**Hand-over after the visit: bench soldering machine**

The customer assembles electronics under contract and hand-solders connectors and through-hole parts on small boards, two shifts a day. They want a benchtop automatic soldering robot. One operator loads a fixture, presses start and unloads. Their own technicians run and repair the machine, so worn parts must be ordinary catalogue items, changed at the bench with hand tools.

**Work**
- Travel 300 x 300 mm across the table and 100 mm in height; the iron turns through 300 degrees.
- 600 mm/s across the table, 200 mm/s in height, 600 degrees/s in turning.
- 5 kg of fixture and boards; 2 kg of tooling on the head.
- Position repeats within 0.05 mm at the tip.
- Tip at 350 °C, pressed on the joint with no more than 10 N. It must follow boards that bow by 2 mm.
- Iron angle adjustable from 25 to 35 degrees off upright.
- Solder wire of 0.6 to 1.2 mm, fed at up to 40 mm/s, with an alarm for an empty spool or a jam.
- The machine cleans its own tip.

**Must fit**
- Their fixtures: M4 holes, five across at 36 mm, four deep at 38 mm.
- Their 250 g spools: 52 mm across, 48 wide, 18 bore.
- 220 V single phase, 430 W in all; air at 4 bar.
- A bench place 700 wide, 800 deep and 900 high, cables included. Two people lift it: 50 kg at most.

**Safety and surroundings**
Flux fume and solder splashes. The stop button must cut motion and heat, and the head may not drop when power fails. Frame and tip earthed.

**Business**
About 300 machines a year. It is a middle-priced product: buyers compare prices, but a stopped line costs them more.

Our shop mills, turns, cuts and folds sheet, welds and paints. Regular suppliers offer castings, extrusions, mouldings, forgings, springs, circuit boards and plating.

---

**What the work asks of the axes**

I take 3 m/s² for the two horizontal axes, which reaches 600 mm/s in 0.2 s and 60 mm. The table with saddle and plate weighs about 1.3 kg, so with 5 kg on it the drive needs 6.3 x 3 = 19 N. The head with feeder comes to about 8.4 kg, and with 2 kg of tooling it needs 10.4 x 3 = 31 N. The vertical slide, its tool and the 2 kg hang with about 40 N. Soldering itself takes only a few newtons, but the tip must not skid on the pad.

**Moving the table instead of the bridge**

A bridge could travel over a fixed table. It would carry columns, beam and drive, about 10 kg, besides the head: 20 kg x 3 = 60 N, which is all that one 57 mm stepper gives at speed. So the table runs fore and aft, the head runs along a fixed bridge at the back, and acceleration takes no more than about half of each motor's force. The table's sweep stays inside a base 420 wide and 540 deep.

**Frame from profiles**

A cast base needs patterns and then milling on every seat. At 300 machines a year, extrusion dies pay better: the two sides alone use 0.4755 x 2 x 300 = 285 m of 6063. One section gives the T-slot, the deck's groove and the ledge for the floor tray; the columns' section gives three cable ducts. Both sides share a die, as do both columns.

The columns are 26 x 100 mm, each dowelled to the base and held by four M8 screws. Sideways they bend over 355 mm between screws. With I = 126,000 mm⁴ each and both ends held, the stiffness is 24EI/L³ = 4,700 N/mm, so 31 N sways the bridge 0.007 mm.

**Belts across, a screw for height**

A 10 mm lead screw would turn at 3,600 rpm for 600 mm/s, where a stepper has little torque left. A 20-tooth pulley of 3 mm pitch moves 60 mm a turn and needs 600 rpm. Holding torque of 1.2 N m on its 9.55 mm radius is 126 N; I count on 62 N at speed. A full step is 0.3 mm, so the drivers must microstep: 32 to a step gives 0.009 mm.

The belt is 15 mm wide with 35 N in each strand. That puts 70 N on the motor shaft, 16 mm from its flange, where the motor may carry 75 N at 20 mm. Each carriage rides on four long blocks on two 12 mm rails. A 50 N load at the plate's side edge, 90 mm out, puts 50 x (90 + 29.5) / 59 = 101 N on a pair of blocks rated at 3.7 kN each.

For height, a belt on the same pulley would leave a 0.5 N m brake holding 52 N against 40 N. A 12 x 10 ball screw lets that brake hold 310 N. At 200 mm/s the screw turns at 1,200 rpm and the motor still gives about 140 N.

**Turning the iron**

With 2 kg at 60 mm and all 0.9 kg of shaft and tool taken at 80 mm, the inertia is 0.013 kg m². Reaching 600 degrees/s in 0.2 s takes 0.68 N m. A 42 mm motor has 0.42 N m at standstill, so a 16 to 64 tooth belt raises it to 1.6 N m, with 0.8 at speed. A cross pin in the shaft meets a stop pin at about 167 degrees each way, beyond the working 150, so the cable cannot wind up.

The tip hangs 298 mm below the lower shaft bearing, and the bearings' centres are 25 mm apart. Any yield between them appears twelvefold at the tip. I therefore use a matched angular-contact pair, clamped against two spacers ground to one length.

**A tip that yields without skidding**

The vertical drive can push with 670 N, so a rigid iron would crush a pad on a bowed board. A sprung pivot would swing the tip sideways. Instead, arc plate, iron and wire needle float together for 5 mm on a short upright rail, and the wire stays aimed at the tip. Their weight of about 3.9 N and an adjustable spring of 1.4 to 2.8 N give 5.3 to 6.7 N.

The arc plate's centre is the tip. Two dowels in the iron's holder run in its slot, so the lean is set from 18 to 37 degrees while the tip stays on the turning axis.

**Feeding and watching the wire**

The feeder rides on the head, which keeps the tube short. A 15 mm roller of 420 stainless steel on the motor shaft drives the wire, and a ball bearing on a sprung lever presses it with 5.8 x 55 / 21 = 15 N. One microswitch rides on the wire above the rollers. Another feels the sprung outlet move when a jam pushes back with about 2.3 N.

**How the pieces are made**

Carriages, head plate, slide and bearing housings are 6061, milled, with rail grooves and bearing seats cut into them. Head cover, deck, tray and controller case are laser-cut sheet, folded where they need edges; steel where paint or zinc suffices, 5052 for the panel and column caps and the controller's face and back. Shafts, rods, rollers and guides are turned. Moulds would not pay at this volume.

Motors, drivers, rails, belts, ball screw, bearings, switches, supplies, handpiece and pendant are bought. The tip is a cartridge with heater and thermocouple inside, held by one threaded sleeve.

**Wiring, air and stopping**

The head's harness climbs inside the left column and crosses in a drag chain; the iron's cable joins it there and then hangs in a free loop round the shaft. The temperature controller has its own case, supply and mains cord. One contact of the stop button feeds the drive relay, the brake and the heater's enable line, so pressing it cuts all three. Air passes a filter regulator and a valve to a 1.5 mm nozzle that blows the tip clean into a box with a drawer.

**Building and repairing**

Both belt axes are built on the bench. The table axis is screwed into the base, then the beam goes between the columns. Screw, brake motor and turning shaft go into the head as one unit, and the ball nut is tightened last so that it takes up misalignment. A hole in the right column lets a key reach the cross belt's tension screw. The deck halves lift out once the table axis's cover is off; for the left one the tip cleaner has to come off too. Changing a belt still means taking its carriage off, because the belt clamp sits beneath; for the cross belt the head comes off first.

**Check against the brief**

- Travel: strokes of 300 and 300 mm and 300 degrees are met, and so are the 100 mm in height. The tip meets the plate 3 mm above the lower rubber stop, so a stroke of 100 mm would leave only 97 above the plate. From rubber stop to rubber stop the slide has 105 mm, which leaves 102. At plate height the full width is missed: the cleaner's wall stands 127 mm left of centre and the tip's reach goes to 170, so at least 43 mm is lost while the cleaner is fitted. The plate ends at 90 mm, so I ask the buyer whether fixtures need that strip; if they do, bridge and base must grow by it. At the left end the iron's cable may touch the column when the iron points back and to the left; to be tested.
- Speeds, 5 kg on the table and 2 kg of tooling: met by calculation. Tooling hung on the floating arc presses on the joint with its own weight, so heavy tooling hangs from the shaft clamp. The clamp's own screws and slit fill it round the shaft, so it reaches 20 mm further to one side, with four M4 holes there, 12 x 10 mm apart and open from below. With the tooling's weight 60 mm from the turning axis, at worst 81 mm from the middle of the holes, 20 N pulls two of the screws with 20 x 81 / 10 / 2 = 81 N each, which is little for an M4.
- Repeatability of 0.05 mm: to be tested. The steppers run without encoders; 5 N of friction shifts a belt axis about 0.008 mm through the motor's give alone, to which the belt's stretch adds, and a lost step shows only at the next homing.
- Tip at 350 °C: to be tested with the 150 W cartridge held to 120 W, for the sake of the power below.
- Tip force 5.3 to 6.7 N of the 10 allowed, and give of 5 mm for a bow of 2: met by calculation; friction in the small guide and the pull of the iron's cable are to be tested.
- Lean 18 to 37 degrees, where 25 to 35 are asked: met.
- Wire: 50 mm/s against 40, met; 1.2 mm wire passes the narrowest bore, 1.3 mm. With 0.6 mm wire the empty-spool switch has only 0.15 mm in hand, and the smooth roller grips with about 15 x 0.2 = 3 N; both to be tested.
- Tip cleaning at 4 bar: to be tested.
- Flux fume and splashes: to be tested; the axes have no seals but the wipers on their guide blocks. The operator breathes that fume too, and protection from it is missed: an extractor must draw it out of the guard asked for below; a hose at the tip would have to turn with the iron.
- Worn parts: tip, belts, bearings and the ceramic eyelet below the spool are catalogue items; the feeder's roller and other wire guides are our own, so this is missed for them. A catalogue drive wheel for the 5 mm shaft and more such eyelets must replace them, and the grip on the wire be tested with that wheel. A wheel of another diameter shifts the wire's line, so lever, switches and guides must be laid out anew round it. Hand tools change tip and belts; the bearings of the idlers and the pinch lever are pressed on, so a hand puller must be tried on them. How long belts, bearings and tip last at two shifts a day isn't shown yet and must be worked out or tested.
- Fixture holes and spool: met, with M4 holes five across at 36 mm and four deep at 38, and a 17.6 mm spindle for the 18 mm bore of a spool drawn at 52 x 48.
- Power: to be tested, with two cords. With the heater always on, (7 + 2 + 6.3) A x 24 V = 367 W would take about 430 W from the mains at 85 % efficiency, with nothing in hand. The temperature controller therefore switches the heater on for at most 80 % of the time. That holds it to 5 A on average and gives 14 A x 24 V / 0.85 = 395 W. The 35 W left must also feed the extractor and the safety relay; at 80 % efficiency it would be only 10 W, so the extractor can be chosen only once the machine's draw is measured.
- Space: 599 wide with the head at its right end, where the drag chain overhangs the column, about 680 deep with cables but without mains plugs, 780 high; met by the machine as drawn, in 700 x 800 x 900. The 120 mm left in depth takes the plugs. With guard and extractor, and the wider bridge if it comes, still to be checked.
- Mass: 45 kg estimated without guard and extractor, to be weighed.
- Stop, brake and earthing: provided; leads earth the frame at the base's inlet and the tip at the controller's. Only the vertical axis has a brake, so after a stop the table and head coast, at worst to their buffers. The stop chain has a single unmonitored relay, and there is no guard round the axes, so protection from their motion is missed. A guard is needed whose door, like the stop button, acts on a monitored two-channel safety relay; the coasting time decides whether the door must lock. At 0.6 m wide, 0.5 deep and 0.7 high, its front, sides and roof take 1.42 m² of 3 mm polycarbonate, which weighs 1.42 x 3.6 = 5.1 kg. That is more than the 5 kg in hand, so guard and extractor must lift off and be carried separately.
- Cost: not costed; parts and labour must be priced at 300 a year before release.

Two more weak spots remain. The 8 mm harness bends at about 38 mm in the chain, under five diameters, where cables for drag chains usually ask for at least 7.5, here 60 mm. A chain of larger radius or a harness split into thinner cables must replace it, and its life then needs a test. On the heater board, supply and heater leads look alike, and a swap could leave the heater on with no control; they must be checked before first power-up. Their plugs differ, with pins 7.62 mm apart for the supply and 5.08 mm for the heater, so that neither fits the other's socket.

The feeder's catalogue wheel and further eyelets, the chain of larger radius or split harness, the extractor, and the guard with its safety relay are not in the model that follows, nor are the wider bridge and base. All must be worked out and added before I release the machine, the wider bridge and base only if the buyer needs that strip.

design.py (build123d, millimetres) builds the pieces and their assembly, and ends with product, the parts list, where each made piece names the folder of its shop programs. Part 1 of 5:

FILE: design.py
"""Benchtop soldering robot: table (Y), head (X), tool shaft (Z and R) and wire feed."""

import math
from typing import NamedTuple

from build123d import *


# ---------------------------------------------------------------- sizes

# Base. Its pieces stand on the machine's datum: the middle of the footprint, on the bench.
BASE_HALF, FOOT_H, BASE_TOP = 210, 25, 128
NOSE_Y, SIDE_FRONT, BASE_REAR = -270, -207, 270
SIDE_T, TRAY_T, REAR_T, DECK_T, CAP_T, BRACKET_T = 20, 2, 1.5, 2, 2, 3
SIDE_REAR, TRAY_TOP, SIDE_INNER = BASE_REAR - REAR_T, FOOT_H + TRAY_T, BASE_HALF - SIDE_T
SIDE_RIBS = (52, 104)  # solid webs that take the screws
T_SLOT_X, DECK_TOP, DUCT_Z = 198.5, 125, 78
CROSS_Y, CROSS_W, CROSS_H = (-99, 163), 40, 15
DOWEL_D, DOWEL_L, DOWEL_SLIP = 5, 12, 5.02  # pressed into one piece, a slip fit in the other
FOOT_X, FOOT_Y = 184, (-170, 235)
SLOPE_TOP_Y, NOSE_TOP, NOSE_BOTTOM, APRON_Y, PANEL_T = -228, 96, 80, -252, 3
BUTTON_X = [-76 + 46 * k for k in range(6)]  # feed, return, clean, home, stop, start
BUTTON_HOLE, STOP_HOLE = 19, 16
ROCKER_X, ROCKER_CUT, DSUB_X, APRON_Z = (50, 123), (28.5, 22), -128, 46
ROCKER, SMALL_ROCKER, ROCKER_TABS = (20, 15), (18, 15), (12, 10)
DSUB_CUT, DSUB_BODY, DSUB_POSTS, POST_H, POST_THREAD = (20.5, 11.4), (19.3, 10.7), 25, 5, 2.85  # D-sub shell size E, jack posts 4-40 UNC
PANEL_RELIEF = (-145, 170, 32)  # left, right and bottom of the opening in the panel's rear wall

# Belt axes X and Y: u along the rails, v across, w up from the rail seats
RAIL_V, RAIL_W, RAIL_H, RAIL_PITCH, BLOCK_W, BLOCK_TOP, BLOCK_HOLES, BLOCK_U = 29.5, 12, 8, 25, 27, 13, 20, 24
TROUGH_V, TROUGH_W, SEAT_EDGE, BED_BACK, BELT_W = 18, -19, 44, -25, -9
BELT_PITCH, BELT_WIDE, PULLEY_TEETH = 3, 15, 20  # 35 N in each strand, 16 from the motor's flange; the motor bears 75 N at 20
CARRIAGE_HALF, CARRIAGE_T, BUFFER_D, BUFFER_L, BUFFER_W, SENSOR_W = 47, 10, 10, 12, 18, 6
X_RAIL, X_PULLEY_U, Y_RAIL, Y_PULLEY_U, Y_BED = 408, 180, 445, 195, 450
TRAVEL, WHEEL_HOLE, PULLEY_SCREW_W = 300, 26, -2
TENSIONER_U, TENSIONER_HALF, TENSIONER_T, LOCK_AT, JACK_U = (-23, 14), 17, 8, (-15, 11), (17, 25)
JAW_ROOT, JAW_LAND, JAW_SEAT = 8, 9.2, 10.2  # the plate squeezes the belt's 1.2 back to 1
JAW_HALF, JAW_BACK, JAW_NECK, JAW_TOP = 10.5, -6, 3, 21
BELT_FORMS = {3: (0.85, 0.38, 1.17, 1.8), 2: (0.38, 0.25, 0.75, 1.2)}  # HTD 3M and GT2: back, land, tooth depth and width

# Y axis
Y_MIDDLE, Y_SEAT = (SIDE_FRONT + SIDE_REAR) / 2, 118
TABLE_Y, TABLE_REAR = Y_MIDDLE + 18, Y_MIDDLE + 165
BED_HALF, BED_WALL = 54, DECK_TOP - DECK_T - Y_SEAT
Y_COVER_HALF, Y_COVER_TOP, END_BLOCK_T, END_PLATE_T = 55, 35, 12.5, 3
TABLE_W, TABLE_D, TABLE_T, TABLE_SEAT, TABLE_GRID = 180, 144, 8, 40, (36, 38)
SADDLE_EAR_V, EAR_T = 61.5, 10

# Bridge
COLUMN_T, COLUMN_FRONT, COLUMN_TOP = 26, 170, 544
COLUMN_RIBS, COLUMN_DUCTS = (203, 243), (188, 223, 257)
DUCT_D, DUCT_LEVELS, GROMMET_HOLE, X_LEAD_Z, HOME_LEAD_Z = (11.5, 16, 7), (69, DUCT_Z, DUCT_Z), 15, 447, 478
BEAM_Z, BEAM_SEAT_Y, BEAM_HALF, BEAM_BACK = 498, 195, 47, -56
X_COVER_HALF, X_COVER_T, X_EAR_V = 37.5, 3, 44
LINK_PITCH, LINK_H, LINK_W, LINK_TURN = 20, 18, 36, 30
CHAIN_START, CHAIN_LOWER, CHAIN_UPPER = -185, 15, 7

# Head: origin at the foot of the head plate's front face.
HEAD_X, HEAD_Y, HEAD_Z = -51, 157, 441
HEAD_HALF, HEAD_FRONT, HEAD_H, COVER_T, COVER_R, LID_T = 55, -117, 302, 1.5, 12, 3
PLATE_T, PLATE_HALF = 8, HEAD_HALF - COVER_T
TOOL_X, TOOL_Y, SHAFT_D = -20, -87, 14
Z_RAIL_X, Z_RAIL, Z_RAIL_MIDDLE, SCREW_Y, Z_LEAD = 38, 160, 90, -39, 10
GROOVE, GROOVE_PLAY = 1, 0.04  # a groove that squares a rail or its block
BRACKET_Z, BRACKET_TOP, BRACKET_HALF, CAP_GAP = 159, 219, 30, 0.3
SCREW_FOOT, COUPLING_Z, BRAKE_D, BRAKE_L = 5, 27, 46, 25
HEAD_DUCT, FEEDER_DUCT = (-41, 250), (-41, 282)
SLIDE_Z, Z_RANGE, R_RANGE = 56, (-43, 62), (-150, 150)  # the tip meets the fixture plate at Z = -40

# Z slide and R drive: origin under the R housing
HOUSING_H, SLIDE_FRONT, FLANGE_FRONT, Z_BLOCK_Z, R_PLATE_T, NUT_HOLES = 36, -21, -33, 24, 3, 22.6
R_CENTRES, R_TEETH, R_BELT_TEETH, R_BELT_Z, R_FLAG_Z, STOP_R, STOP_PIN_D = 47.5, (64, 16), 90, 52.5, 70, 18.5, 4
HOUSING_TOP, SLIDE_H, NUT_SEAT, BUMPER_H = HOUSING_H - CAP_GAP, 47, 6, 7
Z_BUFFER_SEAT = SLIDE_Z + Z_RANGE[1] + SLIDE_H + BUMPER_H

# Tool: origin at the tip, on the R axis. The iron's own z runs up its barrel.
TIP_DROP, SHAFT_END, CLAMP_Z, CLAMP_H = 291, 142, 155, 14
HANGER_X, HANGER_HALF, ARC_X, ARC_T, ARC_END = -17, 11, -26, 8, 96
LEG_X, IRON_RAIL_L, IRON_BLOCK_Z, LUG_Z, CUSHION_X = (-15, -7.2), 55, 104, (138, 144), -21.5
ARC_R, ARC_WIDE, IRON_LEAN, IRON_GIVE = 132, 28, 30, 5
IRON_D, IRON_L, PLUG_L, HOLDER_Z, HOLDER_H, HOLDER_T = 14, 148, 24, 80, 12, 6
LEAN_SCREW_ANGLE, LEAN_DOWEL_ANGLE = 2, 5  # to each side of the barrel, along the arc
DROP_X, DROP_Y, DROP_TOP, CROSS_ROD, ROD_D = -30, -55, 100, (-47, 72), 6
NEEDLE_LEAN, NEEDLE_GRIP, SLIT = 40, 61, 1

# Feeder: origin on the motor's axis, in the block's face; y is up, z toward the operator.
FEEDER_AT, FEEDER_X, FEEDER_Y, FEEDER_T, FEEDER_SHEET = (-157, 100, 634), (-33, 22), (-38, 31), 12, 3
WIRE_X, WIRE_Z, WIRE_D, WIRE_TOP, ROLLER_D, PINCH_X = -8, 5, 1, 76, 15, -15
LEVER_PIVOT, LEVER_Z, PINCH_SPRING_Y, FINGER_X, LEVER_STOP_X = (-26, 21), (-11.7, -5.7), -34, -20, -23
BAR_T, GUIDE_X, GUIDE_Y, GUIDE_H, SWITCH_Y = 2, -3, (24, 47), 6, (63, -22.5)
OUTLET_BORE, JAM_SEAT, JAM_GIVE, COLLAR_R, EYE_D = 18, 11, 3.5, 4.7, 1.3
# Microswitch 20 x 10: origin between its holes. Its arm stands free at 12.5 degrees, trips at 5 and bottoms at 2.
ARM_HINGE, ARM_ROLLER, ARM_ROLLER_D, SWITCH_T, SWITCH_HOLES = (-8.6, 7.6), (16, 3.4), 4.8, 6.4, 9.5
ARM_FREE, ARM_HELD, ARM_DOWN = 12.5, 3, 2  # wire and collar hold it 2.55 in at the roller; 2 trips it
SWITCH_REACH = ARM_HINGE[1] + Vector(ARM_ROLLER).rotate(Axis.Z, ARM_HELD).Y + ARM_ROLLER_D / 2
EYE_AT, WIRE_PIN_AT = (WIRE_X + (EYE_D - WIRE_D) / 2, 64), (WIRE_X - WIRE_D / 2 - 1, 52)
SPOOL_AT, SPOOL_D, SPOOL_Z = (-5, 120), 52, (-8, 40)

# Tip cleaner: origin at the foot of its front wall.
CLEANER_X, CLEANER_Y, CLEANER_PLATE_T = -151, 40, 5
CLEANER_SLOT_Y, CLEANER_SHIFT, CLEANER_HOLE_PITCH = (81, 128), 10, 14
CLEANER_HALF, CLEANER_D, CLEANER_H, SHEET_T = 24, 100, 92, 1.5
DRAWER_Y, RUNNER_X, RUNNER_T, MAGNET_Y = (14, CLEANER_D + 1), 13, 4, (35, 80)
POST_AT, POST_FOOT_Z, NOZZLE_AT, AIR_INLET = (-1, -6), 44, (8, 85), (-13, 19)

# Temperature controller: origin in the middle of its face.
STATION_AT, STATION_HALF, STATION_H, STATION_D, FACE_T = (-293, 150, 291), 52, 132, 130, 2
DISPLAY_Z, KEY_Z, KEY_PITCH, STATION_SWITCH, STATION_BOLT_Z = 72, 35, 18, (27, -38), (302, 398)
SMALL_ROCKER_CUT, STATION_INLET, HEATER_SOCKET, STATION_LINK, SPACER_T = (22, 19.2), (15, -102), (15, -62), (15, -30), 5

# Pendant: origin at the plug end of its face.
PENDANT_AT, PENDANT_TILT, PENDANT_SKEW, PENDANT_T = (-254, -188, 48), 20, 4.5, 26

# Electrics in the base
DRIVER_X, DRIVER_Y, DRIVER_HOLES = 112, [-60 + 45 * k for k in range(5)], 112
SUPPLY_AT, BOARD_AT, RELAY_AT, FILTER_AT, FUSES_AT = (-105, 130), (-90, -130), (10, -40), (130, 205), (22, 46)
BOARD_SIZE, HEATER_BOARD_SIZE, BOARD_T, STANDOFF_H = (150, 100), (80, 64), 1.6, 8
FAN_AT, INLET_AT, VALVE_AT, REGULATOR_Z = (92, 78), (155, 78), (-95, 85), 188
VALVE_DUCT, INLET_CUT, STRIP_AT, BASE_LINK, SIGNAL_HOLE = (-54, 55), (27.5, 32), (-140, -40), (-140, 108), 12.2
DRIVEN = ("feed", "R", "Z", "Y", "X")  # the drivers, front to back
FUSED, FUSE_PITCH, FUSE_HOLES = ("board", *DRIVEN), 12, 86  # the fuse block's ways, front to back
BOARD_SOCKETS = {  # middle of each keyed socket on the motion board
    "pendant": (-53, -40), "feed button": (-36, -40), "return button": (-26, -40), "clean button": (-16, -40), "home button": (11, -40), "stop": (23.5, -40), "start": (38.5, -40), "feed rocker": (51, -40),
    **{f"{axis} driver": (66, 30 - 15 * k) for k, axis in enumerate(DRIVEN)},
    "station": (-66, 5), "head": (-52, 40), "X home": (-33, 40), "supply": (-16, 42), "valve": (13, 40), "Y home": (25, 40), "fan": (37, 40), "relay": (48, 40)}
HEATER_SOCKETS = {"supply": (-2, 24), "heater": (18, 24), "thermocouple": (21, -25), "display": (-22, -25), "keys": (-22, 25), "robot": (34, -5)}

# Metric screws: pitch, clearance hole, counterbore
PITCH = {2: 0.4, 3: 0.5, 4: 0.7, 5: 0.8, 6: 1, 8: 1.25}
CLEARANCE = {2: 2.4, 3: 3.4, 4: 4.5, 5: 5.5, 6: 6.6, 8: 9}
COUNTERBORE = {3: 6.5, 4: 8, 5: 9.5, 6: 11, 8: 14}
CLINCH = {3: (4.2, 6.3, 1.5), 4: (5.4, 7.9, 2)}  # clinch nuts: drilled hole, diameter, height; their knurl and undercut are left off
NEMA = {23: (56.4, 47.14, 38.1, 1.6, 8, 21), 17: (42.3, 31, 22, 2, 5, 24)}  # flange, hole square, pilot, its height, shaft, its length

# ---------------------------------------------------------------- datums of the sub-assemblies

PX, NX, PY, NY, PZ, NZ = (1, 0, 0), (-1, 0, 0), (0, 1, 0), (0, -1, 0), (0, 0, 1), (0, 0, -1)
BOTH = (-1, 1)
CUT = Mode.SUBTRACT


def facing(at, z, x=None):
    """A place whose z points the given way."""
    return Plane(at, x_dir=x or (PY if abs(Vector(z).X) > 0.9 else PX), z_dir=z).location


BASE = Location()
X_AXIS = facing((0, BEAM_SEAT_Y, BEAM_Z), NY)
Y_AXIS = facing((0, Y_MIDDLE, Y_SEAT), PZ, NY)
CARRIAGES = (X_AXIS * Pos(HEAD_X, 0, 0), Y_AXIS * Pos(Y_MIDDLE - TABLE_Y, 0, 0))
DRIVE_ENDS = (X_AXIS * Pos(-X_PULLEY_U, 0, 0), Y_AXIS * Pos(-Y_PULLEY_U, 0, 0))
IDLER_ENDS = (X_AXIS * Pos(X_PULLEY_U, 0, 0), Y_AXIS * Pos(Y_PULLEY_U, 0, 0))
Y_ENDS = [Y_AXIS * Rot(0, 0, turn) * Pos(Y_BED / 2, 0, 0) for turn in (0, 180)]
HEAD = Pos(HEAD_X, HEAD_Y, HEAD_Z)
Z_SCREW = HEAD * Pos(0, SCREW_Y, 0)
COUPLING = Z_SCREW * Pos(0, 0, BRACKET_Z + COUPLING_Z)
Z_RAILS = [facing((s * Z_RAIL_X, GROOVE, Z_RAIL_MIDDLE), NY, PZ) for s in BOTH]
SLIDE = HEAD * Pos(0, 0, SLIDE_Z)
R_AXIS = SLIDE * Pos(TOOL_X, TOOL_Y, 0)
R_MOTOR = R_AXIS * Pos(R_CENTRES, 0, HOUSING_H)
TOOL = R_AXIS * Pos(0, 0, -TIP_DROP)
IRON = TOOL * Rot(-IRON_LEAN, 0, 0)
NEEDLE = TOOL * Rot(NEEDLE_LEAN, 0, 0)
IRON_BLOCK = TOOL * facing((LEG_X[0] + GROOVE, 0, IRON_BLOCK_Z), NX, PZ)
IRON_RAIL = IRON_BLOCK * Pos(1, 0, 0)
FEEDER = facing(FEEDER_AT, NY)
SWITCHES = (FEEDER * facing((WIRE_X + WIRE_D / 2 + SWITCH_REACH, SWITCH_Y[0], BAR_T + SWITCH_T / 2), NZ, NY),  # wire-out and jam
            FEEDER * facing((WIRE_X + COLLAR_R + SWITCH_REACH, SWITCH_Y[1], BAR_T + SWITCH_T / 2), PZ, PY))
CLEANER = Pos(CLEANER_X, CLEANER_Y, BASE_TOP + CLEANER_PLATE_T)
STATION = Pos(STATION_AT)
REGULATOR = Pos(-BASE_HALF - COLUMN_T / 2, BASE_REAR, REGULATOR_Z)
PENDANT = Pos(PENDANT_AT) * Rot(PENDANT_TILT, 0, 0) * Rot(0, 0, PENDANT_SKEW)
SLOPE = [facing((x, (NOSE_Y + SLOPE_TOP_Y) / 2, (NOSE_TOP + BASE_TOP) / 2), (0, NOSE_TOP - BASE_TOP, SLOPE_TOP_Y - NOSE_Y)) for x in BUTTON_X]
PANEL_CORNERS = [Pos(0, SIDE_FRONT, DUCT_Z) * Rot(0, turn, 0) * Pos(SIDE_INNER, 0, 0) for turn in (0, 180)]
SENSORS = (X_AXIS * facing((-BASE_HALF, 0, SENSOR_W), PX), Y_ENDS[1] * facing((0, 0, SENSOR_W), NX),
           HEAD * facing((-BRACKET_HALF, -50, BRACKET_Z + 5), NX), SLIDE * facing((1 + R_PLATE_T - PLATE_HALF, TOOL_Y, R_FLAG_Z + 0.75), PX, PZ))
HEATER_BOARD = STATION * facing((STATION_HALF - STANDOFF_H, 55, 53), NX)
HEATER_SUPPLY = STATION * facing((SHEET_T - STATION_HALF, 72, -35), PX, PZ)
TRAY_EARTHS = {"inlet": (50, 233, PX), "to rear": (50, 247, PX), "to side": (140, 165, PX), "to front": (166, -130, NY), "supply": (-30, 8, NX)}
FLOOR_EARTHS = {"station inlet": (15, 50, PY), "tip": (35, 50, PY), "station supply": (15, 35, NY), "to face": (-10, 45, NY), "to back": (-10, 85, PY)}
EARTH_LUGS = {  # each ring has a screw of its own
    **{name: facing((x, y, TRAY_TOP), PZ, barrel) for name, (x, y, barrel) in TRAY_EARTHS.items()},
    **{name: STATION * facing((x, y, SHEET_T + 2 - STATION_H), PZ, barrel) for name, (x, y, barrel) in FLOOR_EARTHS.items()},
    "side": facing((SIDE_INNER, COLUMN_DUCTS[1], SIDE_RIBS[0]), NX, PZ), "front": facing((131, SIDE_FRONT, 108), PY, NZ), "rear": facing((135, SIDE_REAR - 2, 42), NY, NX),
    "left half": STATION * facing((SHEET_T + 2 - STATION_HALF, 100, 90), PX, NZ)}
EARTH_NUTS = {name: EARTH_LUGS[name] * Pos(0, 0, -2) for name in (*FLOOR_EARTHS, "left half", "rear")}
EARTH_STUDS = [STATION * facing((-10, y, -100), inward, NZ) for y, inward in ((FACE_T, PY), (STATION_D - FACE_T, NY))]
# Dowels stand in the joint face; z points out of the piece that they are pressed into
CROSS_DOWELS = [[facing((s * SIDE_INNER, y, Y_SEAT + BED_BACK - CROSS_H / 2), (s, 0, 0)) for y in CROSS_Y] for s in BOTH]
BED_DOWELS = [Pos(0, y, Y_SEAT + BED_BACK) for y in CROSS_Y]
COLUMN_DOWELS = [[facing((s * BASE_HALF, COLUMN_FRONT + 6, z), (-s, 0, 0)) for z in SIDE_RIBS] for s in BOTH]
BEAM_DOWELS = [[facing((s * BASE_HALF, BEAM_SEAT_Y + 4, BEAM_Z + v * 27), (-s, 0, 0)) for v in BOTH] for s in BOTH]
LEAN_DOWELS = [IRON * Rot(s * LEAN_DOWEL_ANGLE, 0, 0) * facing((ARC_X, 0, ARC_R), NX) for s in BOTH]
BRACKET_DOWELS = [HEAD * facing((s * 20, 0, BRACKET_Z + 29), NY) for s in BOTH]
LINKS = [Pos(CHAIN_START, COLUMN_DUCTS[1], BEAM_Z + BEAM_HALF + LINK_H / 2)]
LINK_BENDS = [0] * (CHAIN_LOWER - 1) + [LINK_TURN] * (180 // LINK_TURN) + [0] * (CHAIN_UPPER - 1)
for bend in LINK_BENDS:
    LINKS.append(LINKS[-1] * Pos(LINK_PITCH, 0, 0) * Rot(0, -bend, 0))
CHAIN_ENDS = (LINKS[0], LINKS[-1] * Rot(180, 0, 0))

# ---------------------------------------------------------------- screwed joints

SCREWS = {}  # piece name: the places of its copies


class Pattern(NamedTuple):
    """A pattern of like screws. The pieces take their holes from it, the assembly its screws."""
    kind: str
    m: int
    length: float
    grip: float  # from under the head to the tapped face
    places: list
    names: list

    def part(self, k, of=2):
        n = len(self.places) // of
        return Pattern(self.kind, self.m, self.length, self.grip, self.places[k * n:k * n + n], self.names[k * n:k * n + n])


def screws(kind, m, length, grip, way, points, *datums):
    piece = f"{kind} screw M{m}x{length}"
    places = [datum * facing(point, -Vector(way)) for datum in datums or [BASE] for point in points]
    known = SCREWS.setdefault(piece, [])
    names = [f"{piece}-{len(known) + k + 1}" for k in range(len(places))]
    known += places
    return Pattern(kind, m, length, grip, places, names)


def square(side, z=0, x=0, y=0, deep=None):
    return [(x + a * side / 2, y + b * (deep or side) / 2, z) for a in BOTH for b in BOTH]


def behind(wall, *joints):
    """Places of nuts on the far side of a wall."""
    return [place * facing((0, 0, -joint.grip - wall), NZ) for joint in joints for place in joint.places]


def rail_holes(length):
    count = (length - 10) // RAIL_PITCH + 1
    return [(k - (count - 1) / 2) * RAIL_PITCH for k in range(count)]


COLUMN_OUTER = BASE_HALF + COLUMN_T
CROSS_SCREWS = [screws("Cap", 6, 20, 4, (-s, 0, 0), [(s * (SIDE_INNER + 4), y + d * 11, Y_SEAT + BED_BACK - CROSS_H / 2) for y in CROSS_Y for d in BOTH]) for s in BOTH]
COLUMN_BOLTS = [screws("Cap", 8, 30, 17, (-s, 0, 0), [(s * (BASE_HALF + 17), y, z) for y in COLUMN_RIBS for z in SIDE_RIBS]) for s in BOTH]
BEAM_BOLTS = [screws("Cap", 6, 30, 19, (-s, 0, 0), [(s * (BASE_HALF + 19), y, BEAM_Z + d * 39) for y in COLUMN_RIBS for d in BOTH]) for s in BOTH]
COLUMN_CAP_SCREWS = screws("Button", 4, 10, CAP_T, NZ, [(s * (BASE_HALF + COLUMN_T / 2), y, COLUMN_TOP + CAP_T) for s in BOTH for y in (COLUMN_FRONT + 6, BASE_REAR - 4.5)])
CORNER_SIDE_SCREWS = screws("Button", 5, 10, 2, PX, [(-2, 20, z - DUCT_Z) for z in SIDE_RIBS], *PANEL_CORNERS)
CORNER_PANEL_SCREWS = screws("Button", 4, 8, 2, NY, [(-14, 2, z - DUCT_Z) for z in SIDE_RIBS], *PANEL_CORNERS)
PANEL_CAP_SCREWS = [screws("Button", 3, 8, CAP_T, (-s, 0, 0), [(s * BASE_HALF, y, z) for y, z in ((-212, 123), (-212, 30), (-264.5, 86))]) for s in BOTH]
TRAY_SCREWS = screws("Button", 4, 10, TRAY_T, PZ, [(s * (SIDE_INNER - 7), y, FOOT_H) for s in BOTH for y in (-130, -20, 90, 195)])
REAR_SCREWS = screws("Button", 4, 10, REAR_T, NY, [(s * (BASE_HALF - SIDE_T / 2), BASE_REAR, z) for s in BOTH for z in SIDE_RIBS])
DECK_SCREWS = screws("Button", 3, 8, DECK_T, NZ, [(s * 50, Y_MIDDLE + u, DECK_TOP) for s in BOTH for u in (-200, -70, 70, 200)])
SUPPLY_SCREWS = screws("Button", 4, 6, TRAY_T, PZ, square(50, FOOT_H, *SUPPLY_AT, deep=150))
DRIVER_SCREWS = screws("Button", 4, 8, 4, NZ, [(DRIVER_X + s * DRIVER_HOLES / 2, y, TRAY_TOP + 4) for y in DRIVER_Y for s in BOTH])
RELAY_SCREWS = screws("Button", 4, 8, 3, NZ, [(RELAY_AT[0], RELAY_AT[1] + s * 30, TRAY_TOP + 3) for s in BOTH])
FILTER_SCREWS = screws("Button", 4, 8, 3, NZ, [(FILTER_AT[0] + s * 33, FILTER_AT[1], TRAY_TOP + 3) for s in BOTH])
STRIP_SCREWS = screws("Button", 4, 8, 3, NZ, [(STRIP_AT[0] + s * 28, STRIP_AT[1], TRAY_TOP + 3) for s in BOTH])
FUSE_SCREWS = screws("Button", 4, 8, 3, NZ, [(FUSES_AT[0], FUSES_AT[1] + s * FUSE_HOLES / 2, TRAY_TOP + 3) for s in BOTH])
EARTH_SCREWS = {name: screws("Button", 4, 5 if name in EARTH_NUTS else 6, 1, NZ, [(0, 0, 1)], lug) for name, lug in EARTH_LUGS.items()}
BOARD_HOLES = [(x * (BOARD_SIZE[0] / 2 - 5), s * (BOARD_SIZE[1] / 2 - 5)) for x in (-1, 0, 1) for s in BOTH]
BOARD_SCREWS = screws("Button", 3, 6, BOARD_T, NZ, [(x, y, STANDOFF_H + BOARD_T) for x, y in BOARD_HOLES], Pos(*BOARD_AT, FOOT_H))
FAN_SCREWS = screws("Button", 3, 30, 25 + REAR_T, NZ, square(50, REAR_T), facing((FAN_AT[0], SIDE_REAR, FAN_AT[1]), PY))
VALVE_SCREWS = screws("Cap", 3, 22, 18, NY, [(VALVE_AT[0] + s * 14, BASE_REAR + 18, VALVE_AT[1]) for s in BOTH])
BONDING_SCREW = screws("Button", 4, 5, 0, NX, [(-BASE_HALF, 218, BASE_TOP + 10)])  # takes the lead of a bench mat or wrist strap
REGULATOR_SCREWS = screws("Button", 4, 8, 3, NY, [(0, 3, z) for z in (48, 60)], REGULATOR)

X_RAIL_SCREWS = screws("Cap", 3, 10, 3.5, NZ, [(u, s * RAIL_V, 3.5) for s in BOTH for u in rail_holes(X_RAIL)], X_AXIS)
Y_RAIL_SCREWS = screws("Cap", 3, 10, 3.5, NZ, [(u, s * RAIL_V, 3.5) for s in BOTH for u in rail_holes(Y_RAIL)], Y_AXIS)
BELT_MOTOR_SCREWS = screws("Cap", 5, 14, 5, PZ, square(NEMA[23][1], BED_BACK - 5), *DRIVE_ENDS)
BELT_PULLEY_SCREWS = [screws("Set", 3, 3, 0, inward, [(u, v, BELT_W + PULLEY_SCREW_W)], *DRIVE_ENDS) for u, v, inward in ((0, 6.5, NY), (7, 0, NX))]  # the first bears on the flat
LOCK_SCREWS = screws("Cap", 4, 14, TENSIONER_T, PZ, [(LOCK_AT[0], s * LOCK_AT[1], BED_BACK - TENSIONER_T) for s in BOTH], *IDLER_ENDS)
TENSION_SCREWS = screws("Cap", 4, 16, JACK_U[1] - TENSIONER_U[1], NX, [(JACK_U[1], 0, BED_BACK - TENSIONER_T / 2)], *IDLER_ENDS)
JACK_SCREWS = screws("Cap", 4, 14, TENSIONER_T, PZ, [(sum(JACK_U) / 2, s * 12, BED_BACK - TENSIONER_T) for s in BOTH], *IDLER_ENDS)
IDLER_SCREWS = screws("Button", 3, 6, 0, NZ, [(0, 0, BELT_W + 9.5)], *IDLER_ENDS)
BLOCK_SCREWS = screws("Cap", 3, 8, 5, NZ, [p for u, v, w in square(2 * BLOCK_U, deep=2 * RAIL_V) for p in square(BLOCK_HOLES, BLOCK_TOP + 5, u, v)], *CARRIAGES)
JAW_SCREWS = screws("Cap", 4, 12, 5, NZ, [(s * 6, -2, BLOCK_TOP + 5) for s in BOTH], *CARRIAGES)
JAW_PLATE_SCREWS = screws("Button", 3, 8, 2, NY, [(s * 5, JAW_SEAT + 2, JAW_TOP - 4.5) for s in BOTH], *CARRIAGES)
FLAG_PLACES = [c * facing((-CARRIAGE_HALF, 0, BLOCK_TOP), NZ, NX) for c in CARRIAGES]
FLAG_SCREWS = screws("Button", 3, 6, 1, NZ, [(x, 6, 1) for x in (-5, -13)], *FLAG_PLACES)
X_COVER_SCREWS = screws("Button", 3, 8, X_COVER_T, PY, [(s * (COLUMN_OUTER - 5), COLUMN_FRONT - X_COVER_T, BEAM_Z + d * 15) for s in BOTH for d in BOTH])
Y_BED_SCREWS = screws("Cap", 5, 25, CROSS_H, PZ, [(s * 37, y, Y_SEAT + BED_BACK - CROSS_H) for y in CROSS_Y for s in BOTH])
END_BLOCK_SCREWS = screws("Cap", 5, 14, 4.5, NX, [(4.5, s * 37, -12) for s in BOTH], *Y_ENDS)
END_PLATE_SCREWS = screws("Button", 3, 8, END_PLATE_T, NX, [(END_BLOCK_T + END_PLATE_T, s * 40.5, 14.5) for s in BOTH], *Y_ENDS)
Y_COVER_SCREWS = screws("Button", 3, 8, END_PLATE_T, NX, [(END_BLOCK_T + END_PLATE_T, s * (Y_COVER_HALF - 4.5), Y_COVER_TOP - 4.5) for s in BOTH], *Y_ENDS)
TABLE_SCREWS = screws("Cap", 5, 12, 2.8, NZ, square(56, TABLE_SEAT + 2.8, deep=2 * SADDLE_EAR_V), CARRIAGES[1])
CHAIN_SCREWS = screws("Button", 3, 5, 1.5, NZ, [(11, s * 8, 1.5 - LINK_H / 2) for s in BOTH], *CHAIN_ENDS)

HEAD_SCREWS = screws("Cap", 5, 12, 2.8, PY, [(s * BLOCK_U, 5.2, BEAM_Z - HEAD_Z + d * X_EAR_V) for s in BOTH for d in BOTH], HEAD)
HEAD_DOWELS = [CARRIAGES[0] * Pos(0, s * X_EAR_V, BEAM_SEAT_Y - HEAD_Y - PLATE_T - 6) for s in BOTH]
Z_RAIL_SCREWS = screws("Cap", 3, 10, 3.5, NZ, [(u, 0, 3.5) for u in rail_holes(Z_RAIL)], *[HEAD * rail for rail in Z_RAILS])
FLOOR_SCREWS = screws("Cap", 4, 16, PLATE_T, NY, [(x, PLATE_T, PLATE_T / 2) for x in (-45, 45)], HEAD)
BRACKET_SCREWS = screws("Cap", 5, 65, 58, PY, [(s * 24, -58, BRACKET_Z + z) for s in BOTH for z in (20, 38)], HEAD)
BEARING_CAP_SCREWS = screws("Flat", 3, 8, 3 + CAP_GAP, PZ, square(32, BRACKET_Z - 3, deep=20), Z_SCREW)
Z_MOTOR_SCREWS = screws("Cap", 5, 14, 5, NZ, square(NEMA[23][1], BRACKET_TOP + 5), Z_SCREW)
COUPLING_SCREWS = screws("Cap", 3, 10, 4.5, PY, [(8, -4, z) for z in (5.5, 24.5)], COUPLING)
Z_BLOCK_SCREWS = screws("Cap", 3, 8, 4.7, PY, [(x, GROOVE - BLOCK_TOP - 4.7, z) for s in BOTH for x, z, _ in square(BLOCK_HOLES, 0, s * Z_RAIL_X, Z_BLOCK_Z)], SLIDE)
HOUSING_SCREWS = screws("Cap", 5, 16, 9, PY, [(x, FLANGE_FRONT + 3, z) for x, z in ((-45.5, 24), (36, 7), (36, 26))], SLIDE)
NUT_SCREWS = screws("Cap", 4, 16, 10, PZ, square(NUT_HOLES, NUT_SEAT - 10, 0, SCREW_Y), SLIDE)
Z_FLAG_SCREWS = screws("Button", 3, 6, 1, NZ, [(x, -41, HOUSING_TOP + 1) for x in (-35, -27)], SLIDE)
R_PLATE_SCREWS = screws("Button", 3, 8, R_PLATE_T + CAP_GAP, NZ, square(28, HOUSING_H + R_PLATE_T), R_AXIS)
R_MOTOR_SCREWS = screws("Button", 3, 6, R_PLATE_T, NZ, square(NEMA[17][1], R_PLATE_T), R_MOTOR)
R_PINION_SCREW = screws("Set", 3, 4, 0, NY, [(0, 6, R_BELT_Z - HOUSING_H - 8)], R_MOTOR)
R_WHEEL_SCREW = screws("Set", 4, 6, 0, NY, [(0, 11.5, R_BELT_Z + 11)], R_AXIS)
SENSOR_SCREWS = screws("Button", 3, 6, 3, NZ, [(s * 10, 0, 3) for s in BOTH], *SENSORS)
COVER_SCREWS = [screws("Button", 3, 8, COVER_T, (-s, 0, 0), [(s * HEAD_HALF, PLATE_T / 2, z) for z in (30, 110, 190, 270)], HEAD) for s in BOTH]
CLIP_SCREWS = screws("Button", 3, 8, COVER_T + 1, NX, [(HEAD_HALF + 1, PLATE_T / 2, z) for z in (16, 208)], HEAD)
LID_SCREWS = screws("Flat", 3, 8, LID_T, NZ, [(x, PLATE_T / 2, HEAD_H + LID_T) for x in (-32, 0, 32)], HEAD)
SHELF_Z = LINKS[-1].position.Z - LINK_H / 2 - HEAD_Z
SHELF_SCREWS = screws("Button", 4, 8, BRACKET_T, NY, [(x, PLATE_T + BRACKET_T, SHELF_Z + 20) for x in (32, 41)], HEAD)

CLAMP_SCREW = screws("Cap", 4, 16, 7.5, PY, [(11.5, -7, CLAMP_Z + CLAMP_H / 2)], TOOL)
KEY_SCREW = screws("Flat", 4, 10, HANGER_HALF - SHAFT_D / 2, PY, [(0, -HANGER_HALF, CLAMP_Z + CLAMP_H / 2)], TOOL)  # into the shaft: it sets the tool's height and R zero
HANGER_SCREWS = screws("Flat", 4, 14, HANGER_X - ARC_X, PX, [(ARC_X, s * 6, CLAMP_Z + 4.5) for s in BOTH], TOOL)
CUSHION_SCREW = screws("Set", 6, 8, 0, NZ, [(CUSHION_X, 0, CLAMP_Z + CLAMP_H)], TOOL)  # sets the tip's force
LOCK_PROUD = 2  # the head stays clear of the hanger, so that the tip bears on the adjuster
CUSHION_LOCK = screws("Button", 3, 10, LOCK_PROUD, PY, [(CUSHION_X, -HANGER_HALF - LOCK_PROUD, CLAMP_Z + CLAMP_H - 3.5)], TOOL)
IRON_RAIL_SCREWS = screws("Cap", 3, 10, 3.5, NZ, [(u, 0, 3.5) for u in rail_holes(IRON_RAIL_L)], IRON_RAIL)
ARC_SCREWS = screws("Cap", 3, 8, 4.5, NZ, square(BLOCK_HOLES, BLOCK_TOP + 4.5), IRON_BLOCK)
LEAN_SCREWS = screws("Button", 4, 14, ARC_T, PX, [(ARC_X - ARC_T, 0, ARC_R)], *[IRON * Rot(s * LEAN_SCREW_ANGLE, 0, 0) for s in BOTH])
IRON_SCREW = screws("Cap", 3, 16, 10.5, NX, [(10, 10.5, HOLDER_Z + HOLDER_H / 2)], IRON)
SPIGOT_SCREW = screws("Set", 3, 4, 0, PY, [(DROP_X, DROP_Y - 6.5, DROP_TOP + 6)], TOOL)
DROP_ROD_SCREW = screws("Set", 3, 4, 0, PY, [(DROP_X, DROP_Y - ROD_D / 2 - 4, CROSS_ROD[1])], TOOL)
CROSS_ROD_SCREW = screws("Set", 3, 4, 0, NY, [(DROP_X, CROSS_ROD[0] + ROD_D / 2 + 4, CROSS_ROD[1])], TOOL)
ARM_EYE = (NEEDLE.inverse() * TOOL * Pos(0, *CROSS_ROD)).position
ARM_SCREW = screws("Set", 3, 4, 0, NZ, [(-9.5, ARM_EYE.Y, ARM_EYE.Z + ROD_D / 2 + 4)], NEEDLE)
NEEDLE_SCREW = screws("Set", 3, 4, 0, NX, [(ROD_D / 2 + 4, 0, NEEDLE_GRIP)], NEEDLE)

FEED_MOTOR_SCREWS = screws("Cap", 3, 14, 10.5, NZ, square(NEMA[17][1], -4.5), FEEDER)
FEEDER_SCREWS = screws("Button", 4, 12, FEEDER_SHEET + COVER_T, PX, [(-HEAD_HALF - FEEDER_SHEET, PLATE_T / 2, z) for z in (177, 215)], HEAD)
GUIDE_SCREWS = [screws("Button", 3, length, grip, NZ, [(GUIDE_X, y, BAR_T + GUIDE_H)], FEEDER) for y, length, grip in zip(GUIDE_Y, (14, 8), (BAR_T + GUIDE_H, GUIDE_H))]
BAR_SCREW = screws("Button", 3, 8, BAR_T, NZ, [(5, 27, BAR_T)], FEEDER)
SWITCH_SCREWS = [screws("Cap", 2, 10, SWITCH_T, (0, 0, -face), [(s * SWITCH_HOLES / 2, 0, face * SWITCH_T / 2) for s in BOTH], switch) for switch, face in zip(SWITCHES, BOTH)]
ROLLER_SCREW = screws("Set", 3, 4, 0, NY, [(0, 6, -2)], FEEDER)
PINCH_SCREW = screws("Set", 5, 8, 0, PX, [(FEEDER_X[0], PINCH_SPRING_Y, sum(LEVER_Z) / 2)], FEEDER)
SPINDLE_SCREW = screws("Button", 5, 10, FEEDER_SHEET, PZ, [(*SPOOL_AT, -FEEDER_T - FEEDER_SHEET)], FEEDER)

CLEANER_PLATE_SCREWS = screws("Button", 4, 10, 7, NZ, [(-T_SLOT_X, y, BASE_TOP + CLEANER_PLATE_T) for y in CLEANER_SLOT_Y])
CLEANER_WALL_SCREWS = screws("Flat", 3, 10, CLEANER_PLATE_T + SHEET_T - 0.3, PZ, [(s * RUNNER_X, y, 0.3 - CLEANER_PLATE_T) for s in BOTH for y in (20, 80)], CLEANER)
POST_FOOT_SCREWS = screws("Cap", 3, 16, 12, PY, [(POST_AT[0] + s * 7.5, -12, POST_FOOT_Z + 5) for s in BOTH], CLEANER)
POST_SCREWS = screws("Set", 3, 4, 0, PY, [(POST_AT[0], POST_AT[1] - 6.5, z) for z in (POST_FOOT_Z + 5, NOZZLE_AT[1])], CLEANER)
STATION_BOLTS = screws("Cap", 4, 30, 26, NX, [(-BASE_HALF - SPACER_T - SHEET_T, y, z) for y in COLUMN_RIBS for z in STATION_BOLT_Z])
STATION_FACE_SCREWS, STATION_BACK_SCREWS = [screws("Button", 3, 6, FACE_T, way, [(s * (STATION_HALF - 7), y, z) for s in BOTH for z in (9 - STATION_H, KEY_Z - 1, STATION_H - 9)], STATION) for y, way in ((0, PY), (STATION_D, NY))]
HEATER_SUPPLY_SCREWS = screws("Button", 3, 4, SHEET_T, PZ, square(117, -SHEET_T, deep=77), HEATER_SUPPLY)
HEATER_BOARD_HOLES = [p[:2] for p in square(HEATER_BOARD_SIZE[0] - 10, deep=HEATER_BOARD_SIZE[1] - 10)]
HEATER_BOARD_SCREWS = screws("Button", 3, 6, BOARD_T, NZ, [(x, y, BOARD_T) for x, y in HEATER_BOARD_HOLES], HEATER_BOARD)
REST_SCREWS = screws("Button", 5, 10, BRACKET_T, PX, [(-BASE_HALF - BRACKET_T, y, SIDE_RIBS[0]) for y in (-40, 0)])

TRAY_NUTS = behind(TRAY_T, DRIVER_SCREWS, RELAY_SCREWS, FILTER_SCREWS, STRIP_SCREWS, FUSE_SCREWS, *[EARTH_SCREWS[name] for name in TRAY_EARTHS])
VALVE_NUTS, POST_FOOT_NUTS, STATION_NUTS = behind(REAR_T, VALVE_SCREWS), behind(SHEET_T, POST_FOOT_SCREWS), behind(0, STATION_BOLTS)
LIP_NUTS = [behind(SHEET_T, STATION_FACE_SCREWS.part(k), STATION_BACK_SCREWS.part(k)) for k in (0, 1)]

# ---------------------------------------------------------------- features that many pieces share


def block(x, y, z, mode=Mode.ADD):
    """A box between two values on each axis; one number means as far to both sides."""
    spans = [sorted(s) if isinstance(s, tuple) else (-s, s) for s in (x, y, z)]
    with Locations(tuple((a + b) / 2 for a, b in spans)):
        Box(*[b - a for a, b in spans], mode=mode)


def boss(at, way, d, length, mode=Mode.ADD):
    with Locations(Plane(at, z_dir=way).location):
        Cylinder(d / 2, length, align=(Align.CENTER, Align.CENTER, Align.MIN), mode=mode)


def bore(at, way, d, depth, lead=0, pointed=False):
    """A hole with a lead-in at its mouth; a blind one ends flat, or in the drill's point."""
    boss(at, way, d, depth, CUT)
    for z, radii, high in [(0, (d / 2 + lead, d / 2), lead)] * bool(lead) + [(depth, (d / 2, 0), 0.3 * d)] * pointed:
        with Locations(Plane(at, z_dir=way).offset(z).location):
            Cone(*radii, high, align=(Align.CENTER, Align.CENTER, Align.MIN), mode=CUT)


def outline(points, plane=Plane.XY, holes=()):
    """A sketch through corners (x, y) or (x, y, radius), less such holes."""
    with BuildSketch(plane) as sketch:
        for corners, mode in [(points, Mode.ADD), *[(hole, CUT) for hole in holes]]:
            area = sum(a[0] * b[1] - b[0] * a[1] for a, b in zip(corners, corners[1:] + corners[:1]))
            Polygon(*[c[:2] for c in corners[::1 if area > 0 else -1]], align=None, mode=mode)
            for x, y, radius in [c for c in corners if len(c) == 3 and c[2]]:
                fillet(sketch.vertices().sort_by_distance((x, y, 0))[0], radius)
    return sketch.sketch


def oblong(x0, x1, y0, y1, r=0):
    return [(x0, y0, r), (x1, y0, r), (x1, y1, r), (x0, y1, r)]


def mirrored(half):
    return half + [(-c[0], *c[1:]) for c in half[::-1] if c[0]]


def turned(profile):
    """A piece of revolution from corners (radius, z)."""
    with BuildPart() as piece:
        revolve(outline(profile, Plane.XZ), Axis.Z)
    return piece.part


def cut_at(joint, datum, profile):
    tool = turned(profile)
    with Locations(*[datum.inverse() * place for place in joint.places]):
        add(tool, mode=CUT)


def clear(joint, datum=BASE, sink=0):
    """Clearance holes for a joint's screws, counterbored by sink."""
    r, deep = CLEARANCE[joint.m] / 2, -joint.grip
    if joint.kind == "Flat":
        rim = 1.12 * joint.m
        mouth = [(0, 0.5), (rim + 0.5, 0.5), (r, r - rim)]
    else:
        mouth = [(0, sink), (COUNTERBORE[joint.m] / 2, sink), (COUNTERBORE[joint.m] / 2, 0), (r, 0)] if sink else [(0, 0), (r, 0)]
    cut_at(joint, datum, mouth + [(r, deep), (0, deep)])


def blind_thread(m, depth, top=0):
    core, drilled = (m - PITCH[m]) / 2, top - depth - 3 * PITCH[m]
    return [(0, top), (m / 2, top), (m / 2, top - depth), (core, top - depth), (core, drilled), (0, drilled - 0.6 * core)]


def tap(joint, datum=BASE, through=0):
    """Tapped holes for a joint's screws: blind, or through a wall of that thickness."""
    m, top = joint.m, -joint.grip
    if through:
        cut_at(joint, datum, oblong(0, m / 2, top + 0.5, top - through))
    else:
        cut_at(joint, datum, blind_thread(m, math.ceil(joint.length - joint.grip + 2 * PITCH[m]), top))


def tapped(at, way, m, depth):
    tool = turned(blind_thread(m, depth))
    with Locations(facing(at, -Vector(way))):
        add(tool, mode=CUT)


def dowel_holes(dowels, datum=BASE, pressed=False, through=0):
    """Reamed holes for one end of these dowels: blind, or through a wall of that thickness."""
    for place in [datum.inverse() * dowel for dowel in dowels]:
        bore(point(place), way(place, NZ if pressed else PZ), DOWEL_D if pressed else DOWEL_SLIP, through or DOWEL_L / 2 + 2, lead=0.3, pointed=not through)


def clinch_holes(nuts, m, wall, datum):
    for place in [datum.inverse() * nut for nut in nuts]:
        bore(point(place), way(place, NZ), CLINCH[m][0], wall)


def flange(at, out, up, width, height, t, r=None):
    """A square bend and its leg. at: the middle of the outside corner; out: the way the sheet runs into it."""
    r = r or t
    plane = Plane(at, x_dir=out, z_dir=Vector(out).cross(Vector(up)))
    section = outline([(-r - t - 0.5, 0), (0, 0, r + t), (0, height), (-t, height), (-t, t, r), (-r - t - 0.5, t)], plane)
    extrude(section, amount=width / 2, both=True)


def slots(plane, places, length, width, turn=0):
    with BuildSketch(plane) as sketch:
        with Locations(*places):
            SlotOverall(length, width, rotation=turn)
    return sketch.sketch


def hexagon(across, z):
    with BuildSketch(Plane.XY.offset(z)) as sketch:
        RegularPolygon(across / 2, 6, major_radius=False)
    return sketch.sketch


def front(y):
    """The plane across the machine at y; it extrudes toward the operator."""
    return Plane.XZ.offset(-y)


def point(datum, *at):
    return [round(v, 3) for v in (datum * Pos(*(at or (0, 0, 0)))).position]


def way(datum, direction):
    return [round(v, 5) for v in (datum * Pos(direction)).position - datum.position]


# ---------------------------------------------------------------- base


def base_side(k):
    """Hollow profile with a T-slot on top, a groove for the deck and a ledge for tray and feet."""
    s, slot, deck = BOTH[k], BASE_HALF - T_SLOT_X, DECK_TOP - DECK_T
    section = [(0, TRAY_TOP), (34, TRAY_TOP), (34, 37, 1), (SIDE_T, 37, 1), (SIDE_T, deck - 3, 1), (26, deck - 3), (26, deck), (18, deck), (18, DECK_TOP + 0.4), (SIDE_T, DECK_TOP + 0.4),
               (SIDE_T, BASE_TOP), (slot + 2.5, BASE_TOP), (slot + 2.5, 126), (slot + 4, 126), (slot + 4, 122), (slot - 4, 122), (slot - 4, 126), (slot - 2.5, 126), (slot - 2.5, BASE_TOP), (0, BASE_TOP, 1.5)]
    chambers = [oblong(4, SIDE_T - 4, low, high, 2) for low, high in ((31, 44), (60, 96), (112, 118))]
    outer, *holes = [[(s * (BASE_HALF - c[0]), *c[1:]) for c in corners] for corners in (section, *chambers)]
    with BuildPart() as side:
        extrude(outline(outer, front(SIDE_REAR), holes), amount=SIDE_REAR - SIDE_FRONT)
        clear(CROSS_SCREWS[k], sink=16)
        tap(COLUMN_BOLTS[k], through=SIDE_T)
        dowel_holes(COLUMN_DOWELS[k])
        dowel_holes(CROSS_DOWELS[k], through=4)
        tap(CORNER_SIDE_SCREWS.part(1 - k))
        tap(TRAY_SCREWS.part(k), through=10)
        tap(REAR_SCREWS.part(k))
        for y in FOOT_Y:
            bore((s * FOOT_X, y, TRAY_TOP), PZ, 8, 10)
        if s < 0:
            tap(REST_SCREWS)
            for y, z, d in zip(COLUMN_DUCTS, DUCT_LEVELS, DUCT_D):
                bore((-BASE_HALF, y, z), PX, d, SIDE_T)
        else:
            tap(EARTH_SCREWS["side"])
    return side.part


def make_left_side():
    return base_side(0)


def make_right_side():
    return base_side(1)


def make_cross_member():
    datum = Pos(0, CROSS_Y[0], Y_SEAT + BED_BACK)
    with BuildPart() as member:
        block(SIDE_INNER, CROSS_W / 2, (-CROSS_H, 0))
        for joint in CROSS_SCREWS:
            tap(joint.part(0), datum)
        clear(Y_BED_SCREWS.part(0), datum)
        dowel_holes([CROSS_DOWELS[0][0], CROSS_DOWELS[1][0], BED_DOWELS[0]], datum, pressed=True)
    return member.part


PANEL_FACE = [(SIDE_FRONT, BASE_TOP), (SLOPE_TOP_Y, BASE_TOP, 4), (NOSE_Y, NOSE_TOP, 4), (NOSE_Y, NOSE_BOTTOM, 2), (APRON_Y, 72, 1), (APRON_Y, FOOT_H, 2), (SIDE_FRONT, FOOT_H)]

def make_front_panel():
    inside = [(SIDE_FRONT, 59), (-213, 59), (-213, 36), (-217, 33), (-217, 28, 1), (-249, 28, 1), (-249, 74, 2), (-260, 79), (-260, 90, 2), (-267, 92), (-267, 94.5),
              (-227, 125, 2), (-217, 125, 1), (-217, 120), (-213, 117), (-213, 97), (SIDE_FRONT, 97)]
    with BuildPart() as panel:
        extrude(outline(PANEL_FACE + inside, Plane.YZ), amount=BASE_HALF - CAP_T, both=True)
        for k, place in enumerate(SLOPE):
            bore(place.position, way(place, NZ), (STOP_HOLE if k == 4 else BUTTON_HOLE) + 0.2, PANEL_T + 1)
        with BuildSketch(front(APRON_Y)):
            with Locations(*[(x, APRON_Z) for x in ROCKER_X]):
                RectangleRounded(*ROCKER_CUT, 1.6)
            with Locations((DSUB_X, APRON_Z)):
                RectangleRounded(*DSUB_CUT, 2)
            with Locations((DSUB_X, APRON_Z)), GridLocations(DSUB_POSTS, 1, 2, 1):
                Circle(1.5)  # M3, for the jack posts
        extrude(amount=-PANEL_T, mode=CUT)
        left, right, bottom = PANEL_RELIEF  # lets a socket on to the buttons' nuts, and receptacles on to the rockers' tabs
        extrude(outline([(left, 60), (left, bottom, 6.5), (right, bottom, 6.5), (right, 60)], front(SIDE_FRONT)), amount=10, mode=CUT)
        for joint in (CORNER_PANEL_SCREWS, EARTH_SCREWS["front"]):
            tap(joint, through=6)
        for joint in PANEL_CAP_SCREWS:
            tap(joint)
    return panel.part


def make_panel_cap():
    with BuildPart() as cap:
        extrude(outline(PANEL_FACE, Plane.YZ), amount=CAP_T)
        clear(PANEL_CAP_SCREWS[0], Pos(-BASE_HALF, 0, 0))
    return cap.part


def make_corner_bracket():
    with BuildPart() as bracket:
        block((-30, -4), (0, 2), 36)
        flange((0, 0, 0), PX, PY, 72, 30, 2)
        clear(CORNER_SIDE_SCREWS.part(0), PANEL_CORNERS[0])
        clear(CORNER_PANEL_SCREWS.part(0), PANEL_CORNERS[0])
    return bracket.part


def make_deck():
    """From front panel to rear panel. Pushed inward, it leaves the side's groove and lifts out."""
    with BuildPart() as deck:
        block((SEAT_EDGE + 1.6, SIDE_INNER + 1.2), Y_MIDDLE - SIDE_FRONT - 0.2, (-DECK_T, 0))
        clear(DECK_SCREWS.part(1), Pos(0, Y_MIDDLE, DECK_TOP))
    return deck.part


def make_tray():
    datum = Pos(0, 0, FOOT_H)
    with BuildPart() as tray:
        block(BASE_HALF, (SIDE_FRONT, SIDE_REAR), (0, TRAY_T))
        for joint in (TRAY_SCREWS, SUPPLY_SCREWS):
            clear(joint, datum)
        clinch_holes(TRAY_NUTS, 4, TRAY_T, datum)
        with Locations(*[(s * FOOT_X, y) for s in BOTH for y in FOOT_Y]):
            Hole(CLEARANCE[8] / 2)
        with Locations(BOARD_AT), Locations(*BOARD_HOLES):
            Hole(2.1)
        extrude(slots(Plane.XY, [(60 + 10 * k, -160) for k in range(10)], 50, 4, 90), amount=TRAY_T, mode=CUT)  # air inlet
    return tray.part


def make_rear_panel():
    datum = Pos(0, BASE_REAR, 0)
    with BuildPart() as panel:
        with BuildSketch(Plane.XZ):
            with Locations((0, (FOOT_H + BASE_TOP) / 2)):
                RectangleRounded(2 * BASE_HALF, BASE_TOP - FOOT_H, 1.5)
            with Locations(INLET_AT):
                Rectangle(*INLET_CUT, mode=CUT)  # IEC 60320 C14 with fuse
            with Locations(FAN_AT), GridLocations(7, 1, 6, 1):
                SlotOverall(46, 4.5, rotation=90, mode=CUT)
            with Locations(VALVE_DUCT):
                Circle(5, mode=CUT)
            with Locations(BASE_LINK):
                Circle(SIGNAL_HOLE / 2, mode=CUT)  # GX12
        extrude(amount=REAR_T)
        for joint in (REAR_SCREWS, FAN_SCREWS):
            clear(joint, datum)
        clinch_holes(VALVE_NUTS, 3, REAR_T, datum)
        clinch_holes([EARTH_NUTS["rear"]], 4, REAR_T, datum)
    return panel.part


def make_pendant_rest():
    t, top, skew = BRACKET_T, -PENDANT_T, Rot(0, 0, -PENDANT_SKEW)
    wall = -BASE_HALF - PENDANT_AT[0]
    root = [tuple(point(skew, wall - 2 * t, y, 0)[:2]) for y in (125, 195)]
    with BuildPart() as rest:
        extrude(outline([(t - 33.5, t), (27, t), (27, 112), *root, (t - 53.5, 195, 3), (t - 53.5, 140, 6), (t - 33.5, 110, 6)], Plane.XY.offset(top - t)), amount=t)
        for x, y in ((-33.5, 35), (-53.5, 170)):  # lips that keep the pendant from sliding off outward
            flange((x - t, y, top - t), NX, PZ, 30, 18, t)
        flange(point(skew, wall, 160, top), way(skew, PX), NZ, 70, 46, t)
        for s in BOTH:
            flange((s * 22.5, -t, top - t), NY, PZ, 9, 18, t)
        clear(REST_SCREWS, PENDANT)
    return rest.part


def circuit_board(size, holes):
    with BuildPart() as board:
        block(size[0] / 2, size[1] / 2, (0, BOARD_T))
        with Locations(*holes):
            Hole(1.6)
    return board.part


def make_motion_board():
    return circuit_board(BOARD_SIZE, BOARD_HOLES)


def make_heater_board():
    return circuit_board(HEATER_BOARD_SIZE, HEATER_BOARD_HOLES)


# ---------------------------------------------------------------- bridge


def column(k):
    """Hollow profile with three cable ducts; the bolts pass through the webs between them."""
    s = BOTH[k]
    datum = Pos(s * BASE_HALF, COLUMN_FRONT, 0)
    ducts = [oblong(s * 4, s * (COLUMN_T - 4), y - COLUMN_FRONT - half, y - COLUMN_FRONT + half, 2) for y, half in zip(COLUMN_DUCTS, (6, 11, 4))]
    with BuildPart() as post:
        extrude(outline(oblong(0, s * COLUMN_T, 0, BASE_REAR - COLUMN_FRONT, 1.5), Plane.XY.offset(FOOT_H), ducts), amount=COLUMN_TOP - FOOT_H)
        clear(COLUMN_BOLTS[k], datum, sink=9)
        clear(BEAM_BOLTS[k], datum, sink=7)
        dowel_holes(COLUMN_DOWELS[k] + BEAM_DOWELS[k], datum, pressed=True)
        tap(COLUMN_CAP_SCREWS.part(k), datum)
        tap(X_COVER_SCREWS.part(k), datum)
        for v in BOTH:
            tapped((0, BEAM_SEAT_Y - BUFFER_W - COLUMN_FRONT, BEAM_Z + v * RAIL_V), (s, 0, 0), 3, 7)
        if s < 0:
            for joint in (SENSOR_SCREWS.part(0, 4), BONDING_SCREW):
                tap(joint, datum, through=4)
            tap(REGULATOR_SCREWS, datum, through=9)
            clear(STATION_BOLTS, datum, sink=SPACER_T + SHEET_T)
            for y, inlet, d, outlets in zip(COLUMN_DUCTS, DUCT_LEVELS, DUCT_D, ([HOME_LEAD_Z], [], [X_LEAD_Z])):
                for z in [inlet, *outlets]:
                    bore((0, y - COLUMN_FRONT, z), NX, d, 6)
        else:  # a key reaches the X belt's tension screw
            bore((0, BEAM_SEAT_Y - BED_BACK + TENSIONER_T / 2 - COLUMN_FRONT, BEAM_Z), PX, 8, COLUMN_T)
    return post.part


def make_left_column():
    return column(0)


def make_right_column():
    return column(1)


def make_column_cap():
    with BuildPart() as cap:
        extrude(outline(oblong(-COLUMN_T / 2, COLUMN_T / 2, 0, BASE_REAR - COLUMN_FRONT, 1.5)), amount=CAP_T)
        clear(COLUMN_CAP_SCREWS.part(1), Pos(BASE_HALF + COLUMN_T / 2, COLUMN_FRONT, COLUMN_TOP))
        bore((0, COLUMN_DUCTS[1] - COLUMN_FRONT, 0), PZ, GROMMET_HOLE, CAP_T)
    return cap.part


BED_TROUGH = [(TROUGH_V, TROUGH_W, 1), (TROUGH_V, 2), (RAIL_V - RAIL_W / 2, 2), (RAIL_V - RAIL_W / 2, 0), (SEAT_EDGE, 0)]  # with a shoulder for each rail


def drive_holes(k, datum, pulley_u):
    bore((-pulley_u, 0, BED_BACK), PZ, NEMA[23][2] + 0.1, 2, lead=0.4)  # NEMA 23 pilot
    for s in BOTH:  # pulley and idler come in from behind
        bore((s * pulley_u, 0, BED_BACK), PZ, WHEEL_HOLE, TROUGH_W - BED_BACK)
    tap(BELT_MOTOR_SCREWS.part(k), datum, through=9)
    for joint in (LOCK_SCREWS, JACK_SCREWS):
        tap(joint.part(k), datum, through=TROUGH_W - BED_BACK)


def beam_section():
    half = BED_TROUGH + [(SEAT_EDGE, 12), (BEAM_HALF, 12, 1), (BEAM_HALF, BEAM_BACK, 1.5), (31, BEAM_BACK, 1.5), (31, BED_BACK, 1)]
    return mirrored(half), [oblong(s * a, s * b, c, d, 0.5) for s in BOTH for a, b, c, d in ((20.5, 32, -16, -8), (35, 43, -40, -16))]
